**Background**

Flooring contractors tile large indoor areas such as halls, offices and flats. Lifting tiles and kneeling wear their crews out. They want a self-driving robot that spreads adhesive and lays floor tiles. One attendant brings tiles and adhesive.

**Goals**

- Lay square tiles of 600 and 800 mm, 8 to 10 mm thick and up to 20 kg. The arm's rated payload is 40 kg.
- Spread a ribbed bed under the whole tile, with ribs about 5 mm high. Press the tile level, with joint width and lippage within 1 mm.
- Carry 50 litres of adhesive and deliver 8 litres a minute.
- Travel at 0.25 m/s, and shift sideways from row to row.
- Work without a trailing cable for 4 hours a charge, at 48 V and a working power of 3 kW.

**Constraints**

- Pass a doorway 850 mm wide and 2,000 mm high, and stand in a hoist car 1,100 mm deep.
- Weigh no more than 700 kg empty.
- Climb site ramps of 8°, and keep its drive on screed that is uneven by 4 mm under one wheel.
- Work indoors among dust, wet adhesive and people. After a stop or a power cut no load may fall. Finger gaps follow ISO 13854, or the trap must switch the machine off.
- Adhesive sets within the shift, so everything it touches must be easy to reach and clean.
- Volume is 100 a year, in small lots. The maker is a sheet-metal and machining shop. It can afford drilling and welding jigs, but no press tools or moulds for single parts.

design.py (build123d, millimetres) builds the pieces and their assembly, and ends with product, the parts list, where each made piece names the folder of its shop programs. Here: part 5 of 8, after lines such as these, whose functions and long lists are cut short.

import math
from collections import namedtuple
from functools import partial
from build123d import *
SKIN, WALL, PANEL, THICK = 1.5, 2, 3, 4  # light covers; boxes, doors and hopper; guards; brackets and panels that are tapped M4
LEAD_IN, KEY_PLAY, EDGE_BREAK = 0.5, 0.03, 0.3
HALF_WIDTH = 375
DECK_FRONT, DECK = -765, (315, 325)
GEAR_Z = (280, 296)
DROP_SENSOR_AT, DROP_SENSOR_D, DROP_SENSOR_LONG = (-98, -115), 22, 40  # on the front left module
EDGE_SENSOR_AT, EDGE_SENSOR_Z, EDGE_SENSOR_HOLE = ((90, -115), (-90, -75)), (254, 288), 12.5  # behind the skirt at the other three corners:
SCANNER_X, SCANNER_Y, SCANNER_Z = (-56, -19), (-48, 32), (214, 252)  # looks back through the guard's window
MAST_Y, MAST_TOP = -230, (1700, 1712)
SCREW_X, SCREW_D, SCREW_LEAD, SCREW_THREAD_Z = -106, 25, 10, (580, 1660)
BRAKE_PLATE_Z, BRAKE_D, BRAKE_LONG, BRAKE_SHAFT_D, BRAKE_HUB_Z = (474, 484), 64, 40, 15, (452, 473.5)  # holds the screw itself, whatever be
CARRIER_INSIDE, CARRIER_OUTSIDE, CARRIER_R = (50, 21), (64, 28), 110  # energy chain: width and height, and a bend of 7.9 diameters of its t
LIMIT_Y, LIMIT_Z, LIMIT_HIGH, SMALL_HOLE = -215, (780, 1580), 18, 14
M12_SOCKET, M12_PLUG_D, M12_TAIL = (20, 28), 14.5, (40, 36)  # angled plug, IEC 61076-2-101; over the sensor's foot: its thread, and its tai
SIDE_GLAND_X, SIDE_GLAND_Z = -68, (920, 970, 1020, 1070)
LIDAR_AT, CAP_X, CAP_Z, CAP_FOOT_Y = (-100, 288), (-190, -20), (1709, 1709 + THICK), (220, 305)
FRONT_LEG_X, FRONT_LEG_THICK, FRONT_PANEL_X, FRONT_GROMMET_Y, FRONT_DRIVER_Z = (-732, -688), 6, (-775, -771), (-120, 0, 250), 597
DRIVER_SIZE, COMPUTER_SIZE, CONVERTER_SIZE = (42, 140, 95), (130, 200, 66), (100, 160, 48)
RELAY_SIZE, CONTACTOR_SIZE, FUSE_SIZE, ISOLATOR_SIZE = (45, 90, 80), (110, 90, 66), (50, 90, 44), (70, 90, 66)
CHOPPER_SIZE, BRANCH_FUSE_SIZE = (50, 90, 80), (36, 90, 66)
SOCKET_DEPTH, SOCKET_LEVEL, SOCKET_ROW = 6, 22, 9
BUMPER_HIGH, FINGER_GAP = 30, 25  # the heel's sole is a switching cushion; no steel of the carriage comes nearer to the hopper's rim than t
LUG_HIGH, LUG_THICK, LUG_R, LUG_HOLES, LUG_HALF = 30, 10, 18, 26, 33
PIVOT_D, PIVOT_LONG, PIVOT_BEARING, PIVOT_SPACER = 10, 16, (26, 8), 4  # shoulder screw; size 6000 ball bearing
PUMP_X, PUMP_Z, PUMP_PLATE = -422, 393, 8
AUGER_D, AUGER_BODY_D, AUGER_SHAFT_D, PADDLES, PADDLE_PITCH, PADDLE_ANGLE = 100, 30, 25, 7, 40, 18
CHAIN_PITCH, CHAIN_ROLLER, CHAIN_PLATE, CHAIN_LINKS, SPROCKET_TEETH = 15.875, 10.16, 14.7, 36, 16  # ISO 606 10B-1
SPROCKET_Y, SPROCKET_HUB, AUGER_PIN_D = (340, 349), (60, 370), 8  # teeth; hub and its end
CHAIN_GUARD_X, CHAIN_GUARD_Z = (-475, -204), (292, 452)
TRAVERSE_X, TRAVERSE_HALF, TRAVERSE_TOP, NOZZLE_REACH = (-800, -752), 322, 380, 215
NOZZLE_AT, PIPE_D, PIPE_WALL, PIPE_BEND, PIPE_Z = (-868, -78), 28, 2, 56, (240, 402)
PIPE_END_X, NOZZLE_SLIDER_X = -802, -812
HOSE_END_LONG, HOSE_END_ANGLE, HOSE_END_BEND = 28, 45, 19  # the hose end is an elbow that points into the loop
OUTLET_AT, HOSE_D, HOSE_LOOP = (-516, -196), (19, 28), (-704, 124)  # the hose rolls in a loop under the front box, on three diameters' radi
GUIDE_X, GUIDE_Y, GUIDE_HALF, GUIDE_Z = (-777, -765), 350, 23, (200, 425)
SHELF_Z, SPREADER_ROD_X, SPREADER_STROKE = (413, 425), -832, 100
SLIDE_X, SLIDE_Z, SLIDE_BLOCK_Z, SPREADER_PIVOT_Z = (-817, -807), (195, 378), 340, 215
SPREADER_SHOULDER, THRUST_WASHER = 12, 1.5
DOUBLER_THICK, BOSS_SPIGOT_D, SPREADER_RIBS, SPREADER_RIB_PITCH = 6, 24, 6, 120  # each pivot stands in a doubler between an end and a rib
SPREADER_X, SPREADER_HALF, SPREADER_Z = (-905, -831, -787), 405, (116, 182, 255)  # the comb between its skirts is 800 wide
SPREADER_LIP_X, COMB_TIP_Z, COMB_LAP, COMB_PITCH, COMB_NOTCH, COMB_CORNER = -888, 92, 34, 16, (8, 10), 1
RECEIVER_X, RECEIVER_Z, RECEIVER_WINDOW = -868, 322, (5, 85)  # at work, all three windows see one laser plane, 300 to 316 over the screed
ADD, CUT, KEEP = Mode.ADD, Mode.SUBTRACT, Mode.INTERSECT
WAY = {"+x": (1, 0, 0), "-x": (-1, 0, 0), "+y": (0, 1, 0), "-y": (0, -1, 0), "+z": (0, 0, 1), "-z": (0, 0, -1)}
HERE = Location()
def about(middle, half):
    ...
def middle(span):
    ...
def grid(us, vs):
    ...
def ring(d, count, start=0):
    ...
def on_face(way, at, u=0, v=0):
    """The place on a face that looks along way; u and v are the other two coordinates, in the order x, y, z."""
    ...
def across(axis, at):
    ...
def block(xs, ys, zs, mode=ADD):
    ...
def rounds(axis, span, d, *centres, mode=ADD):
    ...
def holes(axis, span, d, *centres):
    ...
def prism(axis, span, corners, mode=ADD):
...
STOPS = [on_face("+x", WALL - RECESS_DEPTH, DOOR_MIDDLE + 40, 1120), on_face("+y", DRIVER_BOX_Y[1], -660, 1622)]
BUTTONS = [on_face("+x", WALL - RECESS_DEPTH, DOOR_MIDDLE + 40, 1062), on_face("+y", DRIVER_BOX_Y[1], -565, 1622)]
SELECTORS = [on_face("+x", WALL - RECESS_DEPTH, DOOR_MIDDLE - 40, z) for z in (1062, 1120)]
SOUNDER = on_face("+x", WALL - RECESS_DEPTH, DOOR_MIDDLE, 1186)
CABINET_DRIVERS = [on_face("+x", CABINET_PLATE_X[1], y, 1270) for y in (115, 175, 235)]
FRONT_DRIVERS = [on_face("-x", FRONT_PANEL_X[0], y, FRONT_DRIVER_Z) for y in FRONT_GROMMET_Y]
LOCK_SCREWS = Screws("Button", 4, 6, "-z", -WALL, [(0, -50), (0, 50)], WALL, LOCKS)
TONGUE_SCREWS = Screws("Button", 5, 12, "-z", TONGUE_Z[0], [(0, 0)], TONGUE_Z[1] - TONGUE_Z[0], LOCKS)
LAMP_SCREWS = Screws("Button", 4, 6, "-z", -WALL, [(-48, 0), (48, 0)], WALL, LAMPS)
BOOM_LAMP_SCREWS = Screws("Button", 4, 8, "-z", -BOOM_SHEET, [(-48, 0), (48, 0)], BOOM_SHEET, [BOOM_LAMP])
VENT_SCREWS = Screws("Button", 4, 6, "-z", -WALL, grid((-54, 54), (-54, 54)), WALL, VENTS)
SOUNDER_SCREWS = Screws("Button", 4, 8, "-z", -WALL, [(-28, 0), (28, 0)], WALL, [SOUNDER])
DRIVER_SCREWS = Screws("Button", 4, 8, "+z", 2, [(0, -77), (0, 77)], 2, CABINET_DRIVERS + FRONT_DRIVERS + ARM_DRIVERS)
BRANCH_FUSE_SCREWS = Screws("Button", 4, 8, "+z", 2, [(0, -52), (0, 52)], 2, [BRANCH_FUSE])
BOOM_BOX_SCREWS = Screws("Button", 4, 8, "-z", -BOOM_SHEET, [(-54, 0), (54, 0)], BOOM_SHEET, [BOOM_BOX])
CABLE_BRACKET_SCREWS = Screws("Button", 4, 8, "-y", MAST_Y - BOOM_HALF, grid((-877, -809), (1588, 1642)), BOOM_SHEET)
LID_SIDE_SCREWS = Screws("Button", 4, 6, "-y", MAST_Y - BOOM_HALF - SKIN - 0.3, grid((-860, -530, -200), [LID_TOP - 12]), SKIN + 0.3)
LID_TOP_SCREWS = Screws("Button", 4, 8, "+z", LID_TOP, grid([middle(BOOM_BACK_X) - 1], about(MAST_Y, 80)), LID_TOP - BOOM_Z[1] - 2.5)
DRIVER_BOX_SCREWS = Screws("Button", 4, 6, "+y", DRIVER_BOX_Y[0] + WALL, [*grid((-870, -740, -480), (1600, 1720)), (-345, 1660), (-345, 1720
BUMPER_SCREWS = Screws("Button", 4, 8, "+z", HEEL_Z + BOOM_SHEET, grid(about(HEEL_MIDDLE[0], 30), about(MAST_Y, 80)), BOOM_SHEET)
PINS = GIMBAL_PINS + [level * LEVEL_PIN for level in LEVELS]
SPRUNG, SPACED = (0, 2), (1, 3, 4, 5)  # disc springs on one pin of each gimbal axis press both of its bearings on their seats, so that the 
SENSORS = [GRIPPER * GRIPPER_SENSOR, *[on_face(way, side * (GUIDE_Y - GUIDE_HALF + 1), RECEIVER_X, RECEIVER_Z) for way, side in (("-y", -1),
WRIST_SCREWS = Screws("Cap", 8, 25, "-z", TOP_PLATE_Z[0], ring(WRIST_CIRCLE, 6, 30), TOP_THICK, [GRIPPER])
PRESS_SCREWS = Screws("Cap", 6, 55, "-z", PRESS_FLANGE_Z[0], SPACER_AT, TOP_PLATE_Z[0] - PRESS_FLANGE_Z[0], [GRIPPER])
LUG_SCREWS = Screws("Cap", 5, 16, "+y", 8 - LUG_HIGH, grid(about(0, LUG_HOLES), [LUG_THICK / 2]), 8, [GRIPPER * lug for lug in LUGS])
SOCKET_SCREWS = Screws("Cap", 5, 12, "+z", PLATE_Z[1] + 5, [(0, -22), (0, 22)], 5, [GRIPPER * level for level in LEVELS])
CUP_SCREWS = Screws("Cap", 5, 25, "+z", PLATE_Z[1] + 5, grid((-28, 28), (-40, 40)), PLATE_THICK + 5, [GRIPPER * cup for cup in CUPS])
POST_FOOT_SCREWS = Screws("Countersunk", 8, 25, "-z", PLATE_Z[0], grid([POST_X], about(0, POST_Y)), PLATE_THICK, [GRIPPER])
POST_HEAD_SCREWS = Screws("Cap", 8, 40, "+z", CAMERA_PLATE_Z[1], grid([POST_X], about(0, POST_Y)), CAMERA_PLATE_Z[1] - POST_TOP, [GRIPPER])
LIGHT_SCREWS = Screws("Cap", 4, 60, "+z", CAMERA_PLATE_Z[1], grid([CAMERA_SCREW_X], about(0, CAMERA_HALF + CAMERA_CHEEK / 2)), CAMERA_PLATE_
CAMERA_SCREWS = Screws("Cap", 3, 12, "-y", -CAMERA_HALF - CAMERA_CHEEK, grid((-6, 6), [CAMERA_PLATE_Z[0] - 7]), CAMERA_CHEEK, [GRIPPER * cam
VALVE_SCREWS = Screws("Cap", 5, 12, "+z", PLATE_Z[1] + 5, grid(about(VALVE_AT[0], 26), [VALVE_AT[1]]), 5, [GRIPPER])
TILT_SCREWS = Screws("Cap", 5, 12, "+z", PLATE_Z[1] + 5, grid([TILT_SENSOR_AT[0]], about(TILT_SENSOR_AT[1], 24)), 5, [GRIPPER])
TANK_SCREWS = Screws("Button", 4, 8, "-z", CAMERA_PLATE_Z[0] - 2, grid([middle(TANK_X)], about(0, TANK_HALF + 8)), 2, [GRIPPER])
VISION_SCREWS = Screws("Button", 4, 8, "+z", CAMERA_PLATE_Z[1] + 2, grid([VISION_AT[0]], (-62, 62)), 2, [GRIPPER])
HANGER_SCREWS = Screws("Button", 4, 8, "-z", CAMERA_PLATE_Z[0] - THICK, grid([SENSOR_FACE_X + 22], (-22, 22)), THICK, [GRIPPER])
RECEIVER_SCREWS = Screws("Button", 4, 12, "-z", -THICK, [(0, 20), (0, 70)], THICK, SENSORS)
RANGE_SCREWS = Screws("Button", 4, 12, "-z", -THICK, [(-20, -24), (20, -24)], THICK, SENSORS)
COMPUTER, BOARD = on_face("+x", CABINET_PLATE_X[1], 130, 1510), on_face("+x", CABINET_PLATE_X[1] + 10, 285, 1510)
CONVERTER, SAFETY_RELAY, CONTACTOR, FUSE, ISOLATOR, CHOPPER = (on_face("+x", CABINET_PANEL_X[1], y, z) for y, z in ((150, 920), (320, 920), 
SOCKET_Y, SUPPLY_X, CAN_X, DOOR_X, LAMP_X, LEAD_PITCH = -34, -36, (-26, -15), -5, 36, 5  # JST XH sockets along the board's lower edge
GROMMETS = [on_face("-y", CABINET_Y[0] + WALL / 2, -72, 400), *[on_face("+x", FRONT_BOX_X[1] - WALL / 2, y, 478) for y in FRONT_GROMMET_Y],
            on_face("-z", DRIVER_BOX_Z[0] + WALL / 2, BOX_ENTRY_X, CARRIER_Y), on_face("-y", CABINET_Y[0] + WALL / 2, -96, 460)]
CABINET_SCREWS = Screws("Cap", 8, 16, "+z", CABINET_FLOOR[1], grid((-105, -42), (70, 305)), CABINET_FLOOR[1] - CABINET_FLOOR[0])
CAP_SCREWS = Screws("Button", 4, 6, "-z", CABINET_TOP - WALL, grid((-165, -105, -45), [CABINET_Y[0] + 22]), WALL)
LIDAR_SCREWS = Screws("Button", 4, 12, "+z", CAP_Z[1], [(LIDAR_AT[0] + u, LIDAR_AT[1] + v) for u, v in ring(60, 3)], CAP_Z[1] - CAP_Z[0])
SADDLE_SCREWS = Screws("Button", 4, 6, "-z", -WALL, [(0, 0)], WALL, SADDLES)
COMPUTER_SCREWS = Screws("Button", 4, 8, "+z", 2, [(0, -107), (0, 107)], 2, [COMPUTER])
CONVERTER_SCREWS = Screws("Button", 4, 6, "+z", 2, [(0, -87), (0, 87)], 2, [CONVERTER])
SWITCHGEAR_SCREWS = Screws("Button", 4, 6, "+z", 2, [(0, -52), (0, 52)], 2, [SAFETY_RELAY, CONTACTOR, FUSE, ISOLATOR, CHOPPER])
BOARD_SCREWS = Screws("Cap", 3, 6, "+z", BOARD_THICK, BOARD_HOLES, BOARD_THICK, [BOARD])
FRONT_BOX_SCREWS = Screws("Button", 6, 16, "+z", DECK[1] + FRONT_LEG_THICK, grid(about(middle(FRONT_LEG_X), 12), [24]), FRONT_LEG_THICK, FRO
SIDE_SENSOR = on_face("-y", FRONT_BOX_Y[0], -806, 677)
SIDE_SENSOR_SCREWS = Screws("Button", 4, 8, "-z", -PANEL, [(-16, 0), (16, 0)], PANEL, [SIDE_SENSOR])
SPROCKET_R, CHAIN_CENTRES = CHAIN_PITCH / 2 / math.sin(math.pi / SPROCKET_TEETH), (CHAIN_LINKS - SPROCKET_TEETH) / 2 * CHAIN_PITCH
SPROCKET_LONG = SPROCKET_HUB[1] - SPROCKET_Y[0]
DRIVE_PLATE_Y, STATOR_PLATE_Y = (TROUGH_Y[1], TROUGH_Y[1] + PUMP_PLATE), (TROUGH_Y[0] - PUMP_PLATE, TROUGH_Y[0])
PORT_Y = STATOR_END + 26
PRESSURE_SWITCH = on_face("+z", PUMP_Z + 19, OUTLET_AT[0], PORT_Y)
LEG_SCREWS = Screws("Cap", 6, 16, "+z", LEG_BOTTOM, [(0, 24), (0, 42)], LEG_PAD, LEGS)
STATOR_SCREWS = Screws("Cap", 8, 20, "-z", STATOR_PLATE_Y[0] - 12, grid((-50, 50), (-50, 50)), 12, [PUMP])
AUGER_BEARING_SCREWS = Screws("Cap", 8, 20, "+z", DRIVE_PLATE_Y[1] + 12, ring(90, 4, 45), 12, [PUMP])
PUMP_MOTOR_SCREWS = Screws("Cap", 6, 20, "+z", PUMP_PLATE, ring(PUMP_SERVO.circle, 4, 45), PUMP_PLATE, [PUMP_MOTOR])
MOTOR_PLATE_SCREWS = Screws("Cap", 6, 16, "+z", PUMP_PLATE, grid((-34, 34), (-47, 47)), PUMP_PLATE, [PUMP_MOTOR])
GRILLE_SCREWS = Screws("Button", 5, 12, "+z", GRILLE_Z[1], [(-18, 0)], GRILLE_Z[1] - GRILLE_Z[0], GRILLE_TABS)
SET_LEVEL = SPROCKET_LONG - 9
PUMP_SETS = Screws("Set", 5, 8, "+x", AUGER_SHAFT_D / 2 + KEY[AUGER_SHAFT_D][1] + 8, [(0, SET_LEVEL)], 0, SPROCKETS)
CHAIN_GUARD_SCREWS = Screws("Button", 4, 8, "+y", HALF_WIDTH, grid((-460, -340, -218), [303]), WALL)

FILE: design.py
def make_pump_motor_shaft():
    return servo_shaft(PUMP_SERVO, SPROCKET_LONG)


def make_sprocket():
    zs, seat = (0, SPROCKET_Y[1] - SPROCKET_Y[0]), CHAIN_ROLLER / 2 + 0.1
    with BuildSketch() as teeth:
        Circle(44)
        with PolarLocations(SPROCKET_R, SPROCKET_TEETH):
            Circle(seat, mode=CUT)
            Polygon((-seat / 2, -0.87 * seat), (8, -10.5), (8, 10.5), (-seat / 2, 0.87 * seat), align=None, mode=CUT)
    with BuildPart() as sprocket:
        extrude(teeth.sketch, amount=zs[1])
        rounds("z", (0, SPROCKET_LONG), SPROCKET_HUB[0])
        keyed(AUGER_SHAFT_D, (0, SPROCKET_LONG), KEY_PLAY, CUT)
        holes("x", (0, SPROCKET_HUB[0]), PUMP_SETS.d, (0, SET_LEVEL))
    return sprocket.part


def make_pump_chain():  # its plates are drawn as two bands
    wide, runs = SPROCKET_Y[1] - SPROCKET_Y[0], (CHAIN_LINKS - SPROCKET_TEETH) // 2
    wrap = ring(2 * SPROCKET_R, SPROCKET_TEETH, 90)[: SPROCKET_TEETH // 2]
    half = [*wrap, *[(k * CHAIN_PITCH, -SPROCKET_R) for k in range(runs)]]
    with BuildPart() as chain:
        for zs in ((-3.3, -0.3), (wide + 0.3, wide + 3.3)):
            for across_band, mode in ((2 * SPROCKET_R + CHAIN_PLATE, ADD), (2 * SPROCKET_R - CHAIN_PLATE, CUT)):
                slots("z", zs, CHAIN_CENTRES + across_band, across_band, (CHAIN_CENTRES / 2, 0), mode=mode)
        rounds("z", (-0.3, wide + 0.3), CHAIN_ROLLER, *half, *[(CHAIN_CENTRES - u, -v) for u, v in half])
    return chain.part


def make_chain_guard():
    (front, rear), (low, top), relief = CHAIN_GUARD_X, CHAIN_GUARD_Z, 2 * WALL + 0.5
    plate, motor_plate = DRIVE_PLATE_Y[1] + 2, DRIVE_PLATE_Y[1] + PUMP_PLATE + 2
    with BuildPart() as guard:
        folded("z", (DECK[1] + 11, top - relief), [(rear, plate), (rear, HALF_WIDTH), (front, HALF_WIDTH), (front, plate)], WALL)
        folded("x", (front + relief, rear - relief), [(HALF_WIDTH, low), (HALF_WIDTH, top), (motor_plate, top)], WALL)
        block((front, front + WALL), (plate, plate + 12), about(PUMP_Z, 26), CUT)  # round the bearing's flange
        CHAIN_GUARD_SCREWS.clear()
    return guard.part


# ================================================================ nozzle and spreader
GUIDES = [Pos(0, side * GUIDE_Y) for side in (-1, 1)]
SPREADER_RAIL_HOLES, SPREADER_RAIL_Z = 4, 305
SPREADER_RAIL, SPREADER_BLOCK = on_face("-x", GUIDE_X[0], 0, SPREADER_RAIL_Z), on_face("-x", GUIDE_X[0], 0, SLIDE_BLOCK_Z)
SPREADER_PLAY = (SPREADER_SHOULDER - LUG_THICK - THRUST_WASHER) / 2
SPREADER_PINS = [on_face("+x", SLIDE_X[0] - SPREADER_PLAY, side * GUIDE_Y, SPREADER_PIVOT_Z) for side in (-1, 1)]
SLIDE_HALF = GUIDE_HALF - 1
RECEIVER_BRACKETS = [Pos(0, SLIDE_HALF - GUIDE_Y), Pos(0, GUIDE_Y - SLIDE_HALF - THICK)]
LIP_WAY = Vector(SPREADER_LIP_X - SPREADER_X[0], 0, SPREADER_Z[0] - SPREADER_Z[1]).normalized()
LIP = Plane((SPREADER_LIP_X, 0, SPREADER_Z[0]), x_dir=WAY["+y"], z_dir=(-LIP_WAY.Z, 0, LIP_WAY.X)).location  # on the front wall's lower edge: y runs up the wall, z inward
SLIDER_Z = (DECK[1] + 4, TRAVERSE_TOP - 3)
TRAVERSE_MOTOR_AT = (-635, -335, 402)
HOSE_END = on_face("+x", PIPE_END_X, NOZZLE_AT[1], PIPE_Z[1])
HOSE_TAIL = Pos(HOSE_END_BEND, 0) * Rot(0, HOSE_END_ANGLE, 0) * Pos(-HOSE_END_BEND, 0)  # where its elbow ends

TRAVERSE_SCREWS = Screws("Cap", 5, 16, "+z", DECK[1] + 8, grid([TRAVERSE_X[1] + 9], (-255, -90, 90, 255)), 8)
NOZZLE_SCREWS = Screws("Button", 5, 12, "-x", NOZZLE_SLIDER_X - PANEL, grid(about(NOZZLE_AT[1], 28), (350, 368)), PANEL)
SPREADER_RAIL_SCREWS = Screws("Cap", 5, 20, "+z", GUIDE_20.high - GUIDE_20.sink, [(0, (k - 1.5) * GUIDE_PITCH) for k in range(SPREADER_RAIL_HOLES)], GUIDE_20.high - GUIDE_20.sink, [guide * SPREADER_RAIL for guide in GUIDES])
SLIDE_SCREWS = Screws("Cap", 5, 16, "+z", GUIDE_20.total + LUG_THICK, grid(*[about(0, apart / 2) for apart in GUIDE_20.holes]), LUG_THICK, [guide * SPREADER_BLOCK for guide in GUIDES])
CYLINDER_SCREWS = Screws("Cap", 5, 20, "+z", SHELF_Z[1] + 10, grid(about(SPREADER_ROD_X, 26), (-14, 14)), 10, GUIDES)
ROD_SCREWS = Screws("Cap", 8, 25, "-z", SLIDE_Z[1] - 12, [(SPREADER_ROD_X, 0)], 12, GUIDES)
BRACKET_EDGE_SCREWS = [Screws("Button", 4, 10, way, at, grid([middle(SLIDE_X)], (290, SLIDE_BLOCK_Z)), THICK, [place]) for way, at, place in zip(("+y", "-y"), (THICK, 0), RECEIVER_BRACKETS)]
COMB_HALF = SPREADER_HALF - THICK - 1
COMB_SCREWS = Screws("Button", 4, 10, "-z", 0, grid((-320, -160, 0, 160, 320), [20]), PANEL + WALL, [LIP])
SKIRT_SPOTS = grid((-862, -812), [SPREADER_Z[0] + 12])
SKIRT_SCREWS = [Screws("Button", 4, 6, way, side * (SPREADER_HALF + WALL), SKIRT_SPOTS, WALL) for way, side in (("-y", -1), ("+y", 1))]


def make_nozzle_actuator():
    (front, back), (x, y, z) = TRAVERSE_X, TRAVERSE_MOTOR_AT
    with BuildPart() as actuator:
        block(TRAVERSE_X, about(0, TRAVERSE_HALF), (DECK[1], TRAVERSE_TOP))
        block((back, back + 18), about(0, 268), (DECK[1], DECK[1] + 8))  # foot
        block((front, front + 14), about(0, TRAVERSE_HALF - 10), about(middle(SLIDER_Z), 7), CUT)
        block((front + 6, front + 14), about(0, TRAVERSE_HALF - 10), about(middle(SLIDER_Z), 15), CUT)  # track
        prism("x", (-763, -738), [(y - 30, z + 30, 25), (y - 30, 340, 8), (-275, 340, 8), (-275, 385, 8), (y + 30, z + 30, 25)])  # belt case
        prism("x", (-738, -728), rectangle(about(y, 31), about(z, 31), 5))
        rounds("x", (-728, x - 30), 58, (y, z))  # planetary stage
        prism("y", about(y, 30), [(x - 30, z - 30), (x - 5, z - 30), (x + 30, z + 8), (x + 30, z + 62), (x - 30, z + 62)])  # bevel head
        prism("z", (z + 62, z + 74), rectangle(about(x, 31), about(y, 31), 4))
        prism("z", (z + 74, z + 179), rectangle(about(x, 29), about(y, 29), 10))  # motor
        block((x - 40, x - 28), about(y, 12), (z + 125, z + 170))  # plugs
        TRAVERSE_SCREWS.clear()
    return actuator.part


def make_nozzle_slider():
    front, ys = TRAVERSE_X[0], about(NOZZLE_AT[1], 45)
    with BuildPart() as slider:
        block((NOZZLE_SLIDER_X, front - 0.3), ys, SLIDER_Z)
        block((front - 1, front + 13.9), ys, about(middle(SLIDER_Z), 6.9))
        block((front + 6.1, front + 13.9), ys, about(middle(SLIDER_Z), 14.9))
        NOZZLE_SCREWS.through(11)
    return slider.part


def make_nozzle_bracket():
    x, y = NOZZLE_AT
    with BuildPart() as bracket:
        folded("y", about(y, 38), [(x - 24, SLIDER_Z[0]), (NOZZLE_SLIDER_X, SLIDER_Z[0]), (NOZZLE_SLIDER_X, SLIDER_Z[1])], PANEL)
        holes("z", (SLIDER_Z[0], SLIDER_Z[0] + PANEL), PIPE_D + 0.4, NOZZLE_AT)
        NOZZLE_SCREWS.clear()
    return bracket.part


def make_nozzle_pipe():
    x, y = NOZZLE_AT
    with BuildPart() as pipe:
        with BuildLine(across("y", y)):
            FilletPolyline((x, PIPE_Z[0]), (x, PIPE_Z[1]), (PIPE_END_X, PIPE_Z[1]), radius=PIPE_BEND)
        with BuildSketch(Plane((x, y, PIPE_Z[0]))):
            Circle(PIPE_D / 2)
            Circle(PIPE_D / 2 - PIPE_WALL, mode=CUT)
        sweep()
    return pipe.part


def make_hose_coupling():  # an elbow, a barbed tail, and a ferrule that is swaged down on the hose
    (bore, outside), end = HOSE_D, HOSE_END_LONG
    barbs = [corner for z in (end - 2, end - 9, end - 16) for corner in ((bore, z), (bore + 2, z - 5), (bore, z - 5))]
    with BuildPart() as tail:
        turned([(PIPE_D - 2 * PIPE_WALL, 0), (PIPE_D, 0), (36, 4), (36, end, 1), (outside, end), (outside, 5), (bore, 5), *barbs[::-1], (bore - 3, end - 2), (bore - 3, 4)])
    with BuildPart() as coupling:
        with BuildSketch():
            Circle(PIPE_D / 2)
            Circle(PIPE_D / 2 - PIPE_WALL, mode=CUT)
        revolve(axis=Axis((HOSE_END_BEND, 0, 0), WAY["+y"]), revolution_arc=HOSE_END_ANGLE)
        with Locations(HOSE_TAIL):
            add(tail.part)
    return coupling.part


def make_nozzle_foot():
    x, y = NOZZLE_AT
    zs = (SPREADER_Z[2] + 4, SPREADER_Z[2] + 4 + PANEL)
    with BuildPart() as foot:
        prism("z", zs, rectangle(about(x, 35), about(y, 45), 14))
        holes("z", zs, PIPE_D + 0.4, NOZZLE_AT)
    return foot.part


def make_guide_bracket():
    with BuildPart() as bracket:
        block(GUIDE_X, about(0, GUIDE_HALF), GUIDE_Z)
        SPREADER_RAIL_SCREWS.through(GUIDE_X[1] - GUIDE_X[0], SPREADER_RAIL)
    return bracket.part


def make_cylinder_shelf():
    with BuildPart() as shelf:
        prism("z", SHELF_Z, [(GUIDE_X[0], -GUIDE_HALF), (GUIDE_X[0], GUIDE_HALF), (SPREADER_ROD_X - 36, GUIDE_HALF, 4), (SPREADER_ROD_X - 36, -GUIDE_HALF, 4)])
        holes("z", SHELF_Z, 20, (SPREADER_ROD_X, 0))
        CYLINDER_SCREWS.through(SHELF_Z[1] - SHELF_Z[0])
    return shelf.part


def make_spreader_rail():
    return guide_rail(GUIDE_20, (SPREADER_RAIL_HOLES - 1) * GUIDE_PITCH + 30, SPREADER_RAIL_SCREWS)


def make_spreader_block():
    return guide_block(GUIDE_20, SLIDE_SCREWS)


def make_spreader_cylinder():
    x, base = SPREADER_ROD_X, SHELF_Z[1]
    with BuildPart() as cylinder:
        prism("z", (base, base + 10), rectangle(about(x, 34), (-22, 22), 3))
        prism("z", (base + 10, base + 185), rectangle(about(x, 20), (-21, 21), 4))
        prism("z", (base + 185, base + 216), rectangle((x - 22, x + 76), (-23, 23), 5))  # belt case
        prism("z", (base + 125, base + 185), rectangle((x + 34, x + 74), (-20, 20), 7))  # motor
        rounds("z", (base + 98, base + 125), 36, (x + 54, 0))  # brake and encoder
        for u, y in grid(about(x, 8), (-21, 21)):
            block(about(u, 2), about(y, 2), (base + 18, base + 178), CUT)  # sensor grooves
        holes("z", (base, base + 130), 16.1, (x, 0))
        CYLINDER_SCREWS.clear()
    return cylinder.part


def make_spreader_rod():
    with BuildPart() as rod:
        rounds("z", (SLIDE_Z[1], SHELF_Z[1] + 129.9), 16, (SPREADER_ROD_X, 0))
        ROD_SCREWS.blind()
    return rod.part


def slide_plate(side):
    low, top = SLIDE_Z
    prism("x", SLIDE_X, [(-SLIDE_HALF, top), (-SLIDE_HALF, low, 16), (SLIDE_HALF, low, 16), (SLIDE_HALF, top)])
    SLIDE_SCREWS.clear(SPREADER_BLOCK)
    BRACKET_EDGE_SCREWS[side].blind(GUIDES[side].inverse() * RECEIVER_BRACKETS[side])


def make_left_slide():
    with BuildPart() as slide:
        slide_plate(0)
        holes("x", SLIDE_X, PIVOT_D, (0, SPREADER_PIVOT_Z))
    return slide.part


def make_right_slide():
    with BuildPart() as slide:
        slide_plate(1)
        slots("x", SLIDE_X, PIVOT_D + 16, PIVOT_D + 0.2, (0, SPREADER_PIVOT_Z))  # lets the box tilt
    return slide.part


def make_rod_lug():
    zs = (SLIDE_Z[1] - 12, SLIDE_Z[1])
    with BuildPart() as lug:
        prism("z", zs, [(SLIDE_X[0], -15), (SLIDE_X[0], 15), (SPREADER_ROD_X - 14, 15, 10), (SPREADER_ROD_X - 14, -15, 10)])
        ROD_SCREWS.clear()
    return lug.part


def make_receiver_bracket():
    x, z = RECEIVER_X, RECEIVER_Z
    with BuildPart() as bracket:
        prism("y", (0, THICK), [(x - 30, z - 44, 4), (SLIDE_X[1] + 3, z - 44, 4), (SLIDE_X[1] + 3, z + 48, 4), (x + 18, z + 48, 4), (x + 18, z + 84, 4), (x - 18, z + 84, 4), (x - 18, z - 4, 4), (x - 30, z - 4, 4)])
        BRACKET_EDGE_SCREWS[0].clear()
        for pattern in (RECEIVER_SCREWS, RANGE_SCREWS):
            pattern.clear(on_face("-y", 0, x, z))
    return bracket.part


SPREADER_FRONT_LINE = [(SPREADER_X[0], SPREADER_Z[2]), (SPREADER_X[0], SPREADER_Z[1]), (SPREADER_LIP_X, SPREADER_Z[0])]
SPREADER_REAR_LINE = [(SPREADER_X[2], SPREADER_Z[0]), (SPREADER_X[2], SPREADER_Z[1]), (SPREADER_X[1], SPREADER_Z[1]), (SPREADER_X[1], SPREADER_Z[2])]

DOUBLER_X = (SPREADER_X[1] - WALL - DOUBLER_THICK, SPREADER_X[1] - WALL)
DOUBLERS = [Pos(2 * middle(DOUBLER_X), 0) * Rot(0, 0, 180), HERE]
SPREADER_RIB_Y = [(k - (SPREADER_RIBS - 1) / 2) * SPREADER_RIB_PITCH for k in range(SPREADER_RIBS)]


def make_spreader_front():
    with BuildPart() as wall:
        folded("y", about(0, SPREADER_HALF), SPREADER_FRONT_LINE, PANEL)
        COMB_SCREWS.clear(LIP)
    return wall.part


def make_spreader_back():
    with BuildPart() as wall:
        folded("y", about(0, SPREADER_HALF), SPREADER_REAR_LINE, WALL)
        holes("x", (DOUBLER_X[1], SPREADER_X[1]), BOSS_SPIGOT_D, *grid(about(0, GUIDE_Y), [SPREADER_PIVOT_Z]))
    return wall.part


def make_spreader_end():
    with BuildPart() as end:
        prism("y", (0, WALL), faces_of(SPREADER_FRONT_LINE, PANEL)[0] + faces_of(SPREADER_REAR_LINE, WALL)[0])
        SKIRT_SCREWS[1].clear(Pos(0, -SPREADER_HALF))
    return end.part


def make_pivot_doubler():
    with BuildPart() as doubler:
        block(DOUBLER_X, (SPREADER_RIB_Y[-1] + PANEL / 2, SPREADER_HALF), (SPREADER_Z[1] - WALL, SPREADER_Z[2] - PANEL))
        holes("x", DOUBLER_X, BOSS_SPIGOT_D, (GUIDE_Y, SPREADER_PIVOT_Z))
    return doubler.part


def make_spreader_rib():  # the nozzle passes over it, and the adhesive flows under it
    (front, _, _), (_, knee, _), _ = faces_of(SPREADER_FRONT_LINE, PANEL)[1]
    top, saddle, step, rear = SPREADER_Z[2] - PANEL, PIPE_Z[0] - FINGER_GAP, SPREADER_Z[1] - WALL, SPREADER_X[2] - WALL
    toe = (LIP * Pos(0, COMB_LAP + 2, PANEL)).position
    with BuildPart() as rib:
        prism("y", about(0, PANEL / 2), [(front, saddle), (front, knee, PANEL), (toe.X, toe.Z), (rear, toe.Z), (rear, step, 2 * WALL), (DOUBLER_X[1], step), (DOUBLER_X[1], top), (DOUBLER_X[0] - PANEL, top), (DOUBLER_X[0] - 11, saddle, 8)])
    return rib.part


def make_pivot_boss():
    face = SLIDE_X[0] - SPREADER_PLAY
    shoulder, end, spigot = SPREADER_X[1] - face, DOUBLER_X[0] - THICK - face, BOSS_SPIGOT_D - 0.2
    with BuildPart() as boss:
        turned([(8, end), (spigot, end, LEAD_IN), (spigot, shoulder), (32, shoulder), (32, 0, 1), (8, 0)])
    return boss.part


def make_spreader_screw():
    return shoulder_screw(SPREADER_SHOULDER)


def make_thrust_washer():
    return washer(PIVOT_D, 20, (SPREADER_SHOULDER - THRUST_WASHER, SPREADER_SHOULDER))


def make_comb():
    (wide, deep), half = COMB_NOTCH, COMB_HALF
    top, knee = ((LIP * Pos(0, v, PANEL)).position for v in (COMB_LAP, -6))
    tip = Vector(SPREADER_X[0] - 9, 0, COMB_TIP_Z + WALL)
    with BuildPart() as comb:
        folded("y", about(0, half), [(p.X, p.Z) for p in (top, knee, tip)], WALL)
        with Locations(Plane(tip, x_dir=WAY["+y"], z_dir=tip - knee)):
            with GridLocations(COMB_PITCH, 0, int(2 * half // COMB_PITCH), 1):
                Box(wide, 4 * WALL, 2 * deep, mode=CUT)
        fillet([edge for edge in comb.edges().filter_by(Plane.XZ) if abs((edge.center() - tip).dot((tip - knee).normalized())) < 0.01], COMB_CORNER)
        COMB_SCREWS.clear(LIP)
    return comb.part


def make_comb_bar():
    with BuildPart() as bar:
        prism("z", (COMB_SCREWS.grip, COMB_SCREWS.grip + THICK), rectangle(about(0, COMB_HALF - 20), (10, 30), 3))
        COMB_SCREWS.through(THICK)
    return bar.part


def make_spreader_skirt():
    low, rear = SPREADER_Z[0], SPREADER_X[2]
    with BuildPart() as skirt:
        prism("y", (0, THICK), [(SPREADER_X[0] - 9, COMB_TIP_Z), (rear, COMB_TIP_Z), (rear, low - 1), (rear - 6, low - 1), (rear - 6, low + 22, 3), (SPREADER_LIP_X + 6, low + 22, 3), (SPREADER_LIP_X + 6, low - 1), (SPREADER_LIP_X, low - 1)])
        holes("y", (0, THICK), SKIRT_SCREWS[0].d, *SKIRT_SPOTS)
    return skirt.part


# ================================================================ parts list and order of assembly
PLATE, STRONG_PLATE, SHEET, STAINLESS, ALUMINIUM = "mild steel S235", "structural steel S355", "steel DC01", "stainless steel 304", "aluminium 6061-T6"
GREY, WHITE, DARK = "#c9c9c6 paint", "#d9dae8 paint", "#33353a paint"
BLACK_PLASTIC, GREY_PLASTIC, WHITE_PLASTIC, GREEN_PLASTIC = "#26272b plastic", "#8f9194 plastic", "#e4e4ec plastic", "#2fe02f plastic"


def placed(piece, places):
    return [place * piece for place in places]


def made(material, finish, *pieces):
    return {piece: {"folder": piece.lower().replace(" ", "_"), "material": material, "finish": finish} for piece in pieces}


def bought(name, material, finish, *parts):
    """Each part of the unit is (piece, grams) or (piece, grams, threads)."""
    return {part[0]: {"bought": name, "material": material, "finish": finish, "grams": part[1], **({"threads": part[2]} if len(part) > 2 else {})} for part in parts}


def each(piece, *numbers):
    return [f"{piece}-{number}" for number in numbers]


def copy(number, *pieces):
    return [f"{piece}-{number}" for piece in pieces]


def first(*pieces):
    return copy(1, *pieces)


def welds(base, *others):
    return [[other, base, "weld"] for other in others]


def put(way, travel, *names):
    return {"put": list(names), "from": list(WAY[way]) if isinstance(way, str) else xyz(way), "travel": travel}


def group(name, base, *steps):
    return {"group": name, "steps": [{"put": base if isinstance(base, list) else [base]}, *steps]}


def wound(belt):
    return {"put": [belt], "in_place": "wound"}


def normal(place, sign=1):
    return Plane(place).z_dir * sign


def hinge(name, on, moves, place, span=None, **more):
    return {"name": name, "type": "hinge", "on": on, "moves": moves, "at": xyz(place.position), "axis": xyz(normal(place)), **({"range": list(span)} if span else {}), **more}


def slide(name, on, moves, at, way, span=None):
    return {"name": name, "type": "slide", "on": on, "moves": moves, "at": xyz(at), "axis": list(WAY[way]), **({"range": list(span)} if span else {})}


def drive(joint, by, rated, peak, speed, brake):
    return {"joint": joint, "by": by, "rated": rated, "peak": peak, "speed": speed, "brake": brake}


def wheel_module_steps(k):
    name, place, number = MODULE_NAMES[k], MODULES[k], k + 1
    inboard, driven = Plane(place).y_dir, k < len(DRIVEN)
    outer_cheek = f"Drive cheek-{number}" if driven else f"Fork cheek-{number + 2}"
    if driven:
        aside, wheel = [], [put("-z", 220, *copy(number, "Wheel drive", "Drive wheel")), DRIVE_SCREWS.step(k)]
    else:
        aside = [group(f"{name} idler", copy(k - 1, "Idler wheel", "Idler bearings"), put(inboard, 70, f"Idler axle-{k - 1}"))]
        wheel = [put("-z", 220, f"@{name} idler"), AXLE_OUTER.step(k - 2)]
    plate = [f"Module plate-{number}"] if place is not SWING else ["Swing plate-1", put("+z", 20, *each("Swing lug", 1, 2)), put("+x", 20, "Swing bush-1"), put("-x", 20, "Swing bush-2")]
    if k in EDGE_MODULES:
        sensor = EDGE_MODULES.index(k) + 1
        plate += [put("+z", 40, f"Edge sensor-{sensor}"), put("-z", 15, f"Sensor nut-{2 * sensor - 1}"), put("+z", 20, f"Sensor nut-{2 * sensor}")]
    return [
        group(f"{name} fork", f"Fork crown-{number}", put("-z", 20, f"Fork cheek-{number}", outer_cheek)), *aside,
        group(f"{name} module", *plate, put("-z", 30, *copy(number, "Slewing outer ring", "Slewing inner ring")), SLEW_SCREWS.step(k),
              put("-z", 60, *copy(number, "Steering motor", "Steering motor shaft")), STEER_SCREWS.step(k), put("-z", 30, f"@{name} fork"), put("+z", 40, f"Steering gear-{number}"), GEAR_SCREWS.step(k),
              put("+z", 40, f"Steering pinion-{number}"), PINION_SET.step(k), *wheel, AXLE_INNER.step(k)),
    ]


def joint_steps(name, joint):
    return [put("+z", 130, f"@{name} reducer"), joint.flange_screws.step(), put("+z", 120, *first(f"{name} motor", f"{name} motor shaft")), joint.motor_screws.step(),
            put("+z", 40, f"{name} pulley-1"), joint.input_screws.step(), put("+z", 40, f"{name} motor pulley-1"), joint.set_screw.step(travel=25), wound(f"{name} belt-1")]


def link_steps(name, number, arm, joint_name, *fittings):
    """The link is built aside, with the joint at its far end."""
    left = Plane(arm.place).y_dir * -1
    slip_ring = [put("+z", 110, *first(f"{joint_name} slip ring", f"{joint_name} slip ring rotor")), arm.ring_screws.step()]
    bush = [put("+z", 100, "J2 drive bush-1")] if arm.carrier is J2 else []
    return group(name, f"{name} tray-1", *fittings, *joint_steps(joint_name, arm.joint), put("+z", 30, f"{name} lid-1"), arm.lid_screws.step(), *slip_ring, put("+z", 10, f"Cable duct-{number}"), put("+z", 10, f"Cable cover-{number}"), arm.duct_screws.step(),
                 put("+z", 20, f"@J{number} hub"), put("+z", 20, f"J{number} sleeve-1"), *bush, put(left, 20, f"{name} side cover-1"), arm.side_screws[0].step(), put(-left, 20, f"{name} side cover-2"), arm.side_screws[1].step(),
                 put("+z", 140, f"{name} nose-1"), arm.nose_screws.step())


def lock_steps(k):
    return [put(normal(LOCKS[k]), 30, *copy(k + 1, "Door lock", "Lock handle")), LOCK_SCREWS.step(k), put(normal(LOCKS[k], -1), 10, f"Lock tongue-{k + 1}"), TONGUE_SCREWS.step(k)]


def lugs(*numbers):
    return [name for number in numbers for name in copy(number, "Pivot lug", "Pivot outer ring")]


def pivot_stack(k):
    """What lies on a pin beside its bearing, the outermost last."""
    return [f"Disc springs-{SPRUNG.index(k) + 1}"] if k in SPRUNG else each("Pivot spacer", *[2 * SPACED.index(k) + n for n in (1, 2)])


def lug_steps(k):
    """The bearing is pressed into the lug, and the inner spacer laid in behind it."""
    inner = [put(normal(PINS[k], -1), 10, name) for name in pivot_stack(k)[:-1]]
    return group(f"lug {k + 1}", f"Pivot lug-{k + 1}", put(normal(PINS[k]), 15, *copy(k + 1, "Pivot outer ring", "Pivot inner ring")), *inner)


def pivot_steps(*numbers):
    return [put(normal(PINS[k]), travel, name) for k in numbers for travel, name in ((10, pivot_stack(k)[-1]), (32, f"Shoulder screw-{k + 1}"))]


def hung(door, outward):
    return {"put": [door], "path": [[0, 0, 34], xyz(Vector(WAY[outward]) * 120)]}


def joint_bodies(name, joint):
    return {f"{name} input": [*first(f"{name} reducer input", f"{name} pulley"), *joint.input_screws.names()], f"{name} motor shaft": [*first(f"{name} motor shaft", f"{name} motor pulley"), *joint.set_screw.names()]}


def joint_case(name, joint):
    return [*first(f"{name} reducer", f"{name} motor", f"{name} belt"), *joint.flange_screws.names(), *joint.motor_screws.names()]


def link_body(name, number, arm):
    fixings = (arm.carrier.output_screws, arm.lid_screws, *arm.side_screws, arm.nose_screws, arm.service_screws, arm.duct_screws, arm.ring_screws)
    return [*first(f"J{number} reducer output", f"J{number} hub", f"J{number} sleeve", f"{name} tray", f"{name} lid", f"{name} nose"), *each(f"J{number} pin", 1, 2), *each(f"{name} side cover", 1, 2), *copy(number, "Cable duct", "Cable cover"),
            f"J{number + 1} slip ring-1", *joint_case(f"J{number + 1}", arm.joint), *screw_names(*fixings)]


def screw_names(*patterns):
    return [name for pattern in patterns for name in pattern.names()]


# ================================================================ wiring: a way is a list of corners, each on a body
def on(body, place, *corners):
    return [(body, (place * Pos(*corner)).position) for corner in corners]


def fixed(*corners):
    return on("frame", HERE, *corners)


def socket(unit, size, end, along, out, row=0, body="frame"):
    """Straight out of a socket in the upper (1) or lower (-1) end of an electrical unit."""
    return on(body, unit, *[(along, end * (size[1] / 2 + reach), SOCKET_LEVEL + row * SOCKET_ROW) for reach in (-SOCKET_DEPTH, out)])


def cable(d, *ways, finish="#77797c rubber"):
    """Rounds each corner to a little over three diameters, or to the radius that follows it."""
    corners = [corner for way in ways for corner in way]
    runs = [b[1] - a[1] for a, b in zip(corners, corners[1:])]
    through = [[corners[0][0], xyz(corners[0][1]), xyz(runs[0].normalized())]]
    for k, ((body, point, *radius), before, after) in enumerate(zip(corners[1:], runs, runs[1:])):
        wanted = max((radius[0] if radius else 3.3 * d) * math.tan(math.radians(before.get_angle(after)) / 2), d)
        leg = min(wanted, before.length * (0.49 if k else 0.98), after.length * (0.49 if k < len(runs) - 2 else 0.98))
        through += [[body, xyz(point + run.normalized() * side * leg), xyz(run.normalized())] for side, run in ((-1, before), (1, after))]
    return {"d": d, "finish": finish, "through": [*through, [corners[-1][0], xyz(corners[-1][1]), xyz(runs[-1].normalized())]]}


def carrier_arch(y, out=0):
    """The energy chain's bend, so far out from its middle; it rolls down by half of the lift's stroke."""
    radius = CARRIER_R + out
    return [(*corner, radius) for corner in fixed(*[(x, y, CARRIER_ARCH_Z + radius) for x in (CARRIER_X[0] + out, CARRIER_X[1] - out)])]


def chassis_cables():
    red, black, yellow = "#b02020 rubber", "black rubber", "#c8b030 rubber"
    units = ((ISOLATOR, ISOLATOR_SIZE), (FUSE, FUSE_SIZE), (CONTACTOR, CONTACTOR_SIZE), (CONVERTER, CONVERTER_SIZE), (SAFETY_RELAY, RELAY_SIZE), (COMPUTER, COMPUTER_SIZE), (CHOPPER, CHOPPER_SIZE))
    isolator, fuse, contactor, converter, relay, computer, chopper = (partial(socket, unit, size) for unit, size in units)
    rear, front = ([partial(socket, unit, DRIVER_SIZE) for unit in units] for units in (CABINET_DRIVERS, FRONT_DRIVERS))
    (grommet_x, _, grommet_z), front_z = GROMMETS[0].position, GROMMETS[1].position.Z
    drop_x, drop_y, drop_z = DROP_SENSOR.position - (0, 0, 6)
    front_drop, plug_x = FRONT_DRIVER_Z - DRIVER_SIZE[1] / 2 - front_z, BATTERY_PLUG[0]

    def from_battery(dx, x, y, z):
        return fixed((plug_x + dx, 255, 202), (plug_x + dx, 255, 225), (plug_x + x, y, 275), (plug_x + x, y, z), (-240, y, z))

    def to_deck(dx, dz):
        return fixed((grommet_x + dx, 75, 1135 + dz), (grommet_x + dx, 75, grommet_z + dz), (grommet_x + dx, -12, grommet_z + dz))

    def to_rear(top, dx, dz, y):
        x, _, z = GROMMETS[5].position + (dx, 0, dz)
        return fixed((x, 56 - dz / 2, top), (x, 56 - dz / 2, z), (x, y, z))

    def to_edge_sensor(k, x, y, lane):
        """Down through the deck, and along a cross member over the steering gear."""
        (sensor_x, sensor_y, _), z = EDGE_SENSORS[k].position, GEAR_Z[1] + 6
        return fixed((x, y, z), (x + math.copysign(32, sensor_x - x), lane, z), (sensor_x, lane, z)) + on("swing" if k == 2 else "frame", HERE, (sensor_x, sensor_y, z), (sensor_x, sensor_y, EDGE_SENSOR_Z[1]))

    def from_front(k, along, dz, row=0):
        return front[k](-1, along, front_drop - dz, row) + fixed((-585, FRONT_GROMMET_Y[k] - along, front_z + dz))

    def to_steering(k, x):
        side = math.copysign(1, MODULES[k].position.Y)
        plug = (MODULES[k] * STEER_MOTOR * Pos(36, 11, -141)).position
        return fixed((x, side * 7, 370), (x, side * 7, 200)) + on("swing" if MODULES[k] is SWING else "frame", HERE, (plug.X, side * 20, plug.Z), plug)

    def to_wheel(k):
        return on("frame", MODULES[k], (0, 0, 398 - 33 * k), (0, 0, 320)) + on(f"{MODULE_NAMES[k]} fork", MODULES[k], (0, 0, 214), (48, 0, 214), (48, -55, 214), (48, -55, 160))

    def from_limit(k):
        return on("frame", LIMIT_PLUGS[k], (-M12_TAIL[1], 0, M12_TAIL[0])) + fixed((*LIMIT_LEAD, LIMIT_Z[k]))

    def to_board(x):
        return on("frame", BOARD, (x, -120, 8), (x, SOCKET_Y, 8))

    def on_door(unit, depth, y, z):
        end = (unit * Pos(0, 0, -depth)).position
        return on("cabinet door", HERE, (-34, y, z), (-34, y - 22, end.Z), (end.X - 28, 315, end.Z), (end.X - 28, end.Y, end.Z), end)

    def to_door(k, unit, depth):
        return to_board(DOOR_X + k * LEAD_PITCH)[::-1] + fixed((-120, 355 - k * 5, 1330)) + on_door(unit, depth, 355 - k * 4, 1280)

    return [
        cable(10, from_battery(-8, -8, 255, 343), fixed((-200, 240, 343), (-165, 240, 366)), isolator(-1, -5, 59)[::-1], finish=red),
        cable(10, from_battery(5, -10, 269, 343), fixed((-190, 253, 352)), isolator(-1, 8, 73)[::-1], finish=black),
        *[cable(10, lower(1, along, 20)[:1], upper(-1, along, 20)[:1], finish=finish) for lower, upper in ((isolator, fuse), (fuse, contactor)) for along, finish in ((0, red), (12, black))],
        cable(5, from_battery(16, 0, 281, 334), fixed((-180, 238, 348), (-60, 238, 348), (-60, 352, 400), (-110, 352, 900)), on_door(SELECTORS[1], 45, 352, 1040)),
        cable(5, from_battery(24, 7, 275, 334), fixed((-180, 232, 356), (-70, 232, 356), (-70, 362, 410), (-118, 362, 900), (-118, 362, 1375)), computer(-1, 38, 35)[::-1]),
        cable(6, fuse(1, -15, 25), converter(-1, 20, 170)[::-1]),
        *[cable(9, contactor(1, 14 * k - 16, 590 + 6 * k), rear[k](1, -10, 35 + 6 * k)[::-1]) for k in range(3)],
        cable(12, contactor(1, -32, 40), fixed((grommet_x, 100, 825), (grommet_x, 100, grommet_z - 9), (grommet_x, -15, grommet_z - 9), (-230, -15, 340), (-290, -120, 333), (-570, -120, 333), (-570, -120, front_z - 9)),
              front[0](-1, 0, front_drop + 9)[::-1]),
        cable(5, computer(-1, -2, 20), rear[0](1, 13, 20)[:1]),
        cable(5, converter(1, 0, 360), rear[0](1, 2, 20)[::-1]),
        *[cable(5, rear[k](1, 8, 20), rear[k + 1](1, 1, 20)[::-1]) for k in (0, 1)],
        cable(5, rear[2](-1, 12, 48), to_deck(-13, -10), fixed((-230, -28, 340), (-280, -132, 330), (-560, -132, 330), (-560, -132, front_z - 6)), front[0](-1, 12, front_drop + 6)[::-1]),
        *[cable(9, front[k](1, -8, 22), front[k + 1](1, 8, 22)[::-1]) for k in (0, 1)],
        cable(9, rear[0](-1, -8, 80), fixed((SIDE_GLAND_X - 16, 110, 1120), (SIDE_GLAND_X, 85, 1000), (SIDE_GLAND_X, 85, SIDE_GLAND_Z[0]), (SIDE_GLAND_X, -33, SIDE_GLAND_Z[0]), (SIDE_GLAND_X, -33, 862), (SCREW_X, -4, 825), (SCREW_X, -4, 796))),
        cable(9, rear[2](-1, 0, 65), to_deck(-11, 0), fixed((-217, -12, PUMP_Z), (-217, 66, PUMP_Z))),
        cable(4, rear[2](-1, -10, 58), to_deck(0, 4), fixed((-200, -100, 420), (-250, PORT_Y, 485), (OUTLET_AT[0], PORT_Y, 485)), on("frame", PRESSURE_SWITCH, (0, 0, 44))),
        cable(7, rear[1](-1, -10, 55), to_deck(-5, 10), fixed((DECK_CABLE_AT[0][0], -7, 430)), to_steering(0, DECK_CABLE_AT[0][0])),
        cable(7, rear[1](-1, 0, 55), to_deck(5, 10), fixed((DECK_CABLE_AT[0][0] - 4, 7, 440)), to_steering(3, DECK_CABLE_AT[0][0] - 4)),
        cable(7, rear[0](-1, 10, 63), to_deck(12, 2), fixed((-160, -90, 398), (-160, -180, 398)), to_wheel(0)),
        *[cable(7, from_front(1, along, 0), to_steering(k, DECK_CABLE_AT[1][0])) for k, along in ((2, 7), (1, -7))],
        cable(7, from_front(2, 8, 0), fixed((-585, 280, 425), (-585, 280, 365)), to_wheel(1)),  # outside the sweep of the hose
        cable(7, from_front(0, 10, 4), fixed((-590, -260, 500), (-669, -260, 550), (-669, -323, 550))),
        *[cable(7, from_front(k, -10, 4), fixed((-600, side * 290 + 22, 470), (-700, side * 300 + 12, 470), (SPREADER_ROD_X + 54, side * GUIDE_Y, 470), (SPREADER_ROD_X + 54, side * GUIDE_Y, SHELF_Z[1] + 98))) for k, side in ((0, -1), (2, 1))],
        *[cable(5, from_front(k, 0, 10), fixed((-605, side * 285 + 25, 460), (-700, side * 298 + 12, 460), (-830, side * 312, 500), (-882, side * 345, 580)), on(f"{name} slide", HERE, (-882, side * 345, RECEIVER_Z + 90)))
          for k, side, name in ((0, -1, "left"), (2, 1, "right"))],
        *[cable(4, on(body, place, (0, 1, 18), (0, -2, 18))) for body, place in zip(("suction plate", "left slide", "right slide"), SENSORS)],
        cable(5, front[0](1, 12, 10, 1), on("frame", SIDE_SENSOR, (0, 0, 0))),
        cable(4, from_front(1, 0, 6), fixed((DECK_CABLE_AT[1][0], -14, 370), (DECK_CABLE_AT[1][0], -14, drop_z), (drop_x, -14, drop_z), (drop_x, drop_y + DROP_SENSOR_D / 2, drop_z))),
        cable(4, from_front(1, -14, 9, 1), fixed((DECK_CABLE_AT[1][0] - 6, 15, 370)), to_edge_sensor(1, DECK_CABLE_AT[1][0] - 6, 15, 30)),
        cable(4, rear[1](-1, -12, 78, 1), to_rear(1105, 0, 8, 8), fixed((-166, 8, 468)), to_edge_sensor(0, -166, 8, -10)),
        cable(4, rear[1](-1, -5, 86, 1), to_rear(1098, -10, 0, 17), fixed((-180, 17, 460)), to_edge_sensor(2, -180, 17, 48)),
        cable(5, relay(-1, 2, 70, 1), fixed((-50, 290, 805), (-50, 190, 805), (-97, 130, 805), (-97, 90, 805)), to_rear(805, 2, -8, 12), fixed((-173, 12, 452), (-173, 12, middle(SCANNER_Z)), (SCANNER_X[0], 12, middle(SCANNER_Z)))),
        cable(5, from_limit(1), fixed((*LIMIT_LEAD, 870), (-54, -280, 820), (-54, -280, 680), (-54, MAST_Y - 32, 680))),
        cable(5, from_limit(0), fixed((-44, -282, 700), (-44, MAST_Y - 32, 700))),
        cable(6, rear[0](-1, 0, 73), to_deck(11, -8), fixed((-172, -100, 385), (-172, -195, 378), (-105, MAST_Y + 10, 372), (-42, MAST_Y + 10, 372), (-42, MAST_Y + 10, 593))),
        cable(4, rear[1](-1, 3, 70, 1), to_rear(1112, 8, 8, -60), fixed((-119, -155, 435), (-119, -190, 405)), on("frame", BRAKE, (-23, 13, 405), (-23, 13, BRAKE_PLATE_Z[0] - BRAKE_LONG))),
        cable(6, converter(1, -30, 165), computer(-1, -52, 245)[::-1]),
        cable(6, converter(1, 25, 150), fixed((-215, 262, 1150), (-215, 275, 1300)), to_board(SUPPLY_X)),
        cable(6, converter(1, 38, 30), relay(1, -14, 65)[::-1]),
        cable(5, relay(-1, -10, 45), contactor(1, 44, 20)[::-1]),
        cable(6, contactor(-1, 48, 20)[:1], chopper(1, -17, 20)[:1]),
        # the stop rail
        cable(5, relay(1, -14, 190, 1), fixed((-190, 290, 1230), (-190, 290, 1364)), rear[2](1, 13, 24, 1)[::-1], finish=yellow),
        *[cable(5, rear[k + 1](1, -2, 24, 1), rear[k](1, 13, 24, 1)[::-1], finish=yellow) for k in (0, 1)],
        cable(5, rear[1](-1, 11, 42, 1), to_deck(8, -15), fixed((-232, -4, 340), (-298, -109, 330), (-560, -109, 330), (-560, -109, front_z - 8)), front[0](-1, -11, front_drop + 8, 1)[::-1], finish=yellow),
        *[cable(5, front[k](1, -8, 20, 1), front[k + 1](1, 8, 20, 1)[::-1], finish=yellow) for k in (0, 1)],
        cable(5, relay(1, 14, 45), fixed((-110, 355, 1010)), on_door(STOPS[0], 45, 355, 1050)),
        cable(4, relay(1, 7, 30), fixed((-110, 348, 995)), on_door(BUTTONS[0], 45, 348, 1010)),
        cable(4, relay(1, 7, 30, 1), fixed((-98, 341, 1000)), on_door(SELECTORS[0], 45, 341, 1020)),
        cable(4, relay(1, 0, 300), to_board(DOOR_X + 2 * LEAD_PITCH)),
        cable(5, computer(-1, 50, 20), to_board(CAN_X[0])),
        cable(5, computer(1, 20, 30), fixed((*LIDAR_AT, 1640), (*LIDAR_AT, CAP_Z[0] - 44))),
        *[cable(4, to_door(k, unit, depth)) for k, unit, depth in ((0, BUTTONS[0], 45), (1, SELECTORS[0], 45), (3, SOUNDER, 0), (4, LAMPS[0], 0), (5, VENTS[0], 28), (6, VENTS[1], 28))],
        cable(4, to_board(LAMP_X)[::-1], fixed((-200, 345, 1420), (-200, 345, 1618)), on("frame", LAMPS[1], (0, 0, -45), (0, 0, 0))),
        cable(HOSE_D[1], fixed((*OUTLET_AT, PUMP_Z), (OUTLET_AT[0], HOSE_LOOP[1], PUMP_Z)), on("nozzle", HERE, (*HOSE_LOOP, PIPE_Z[1])),
              on("nozzle", HOSE_END * HOSE_TAIL, (0, 0, HOSE_END_LONG + 32), (0, 0, HOSE_END_LONG)), finish=black),
    ]
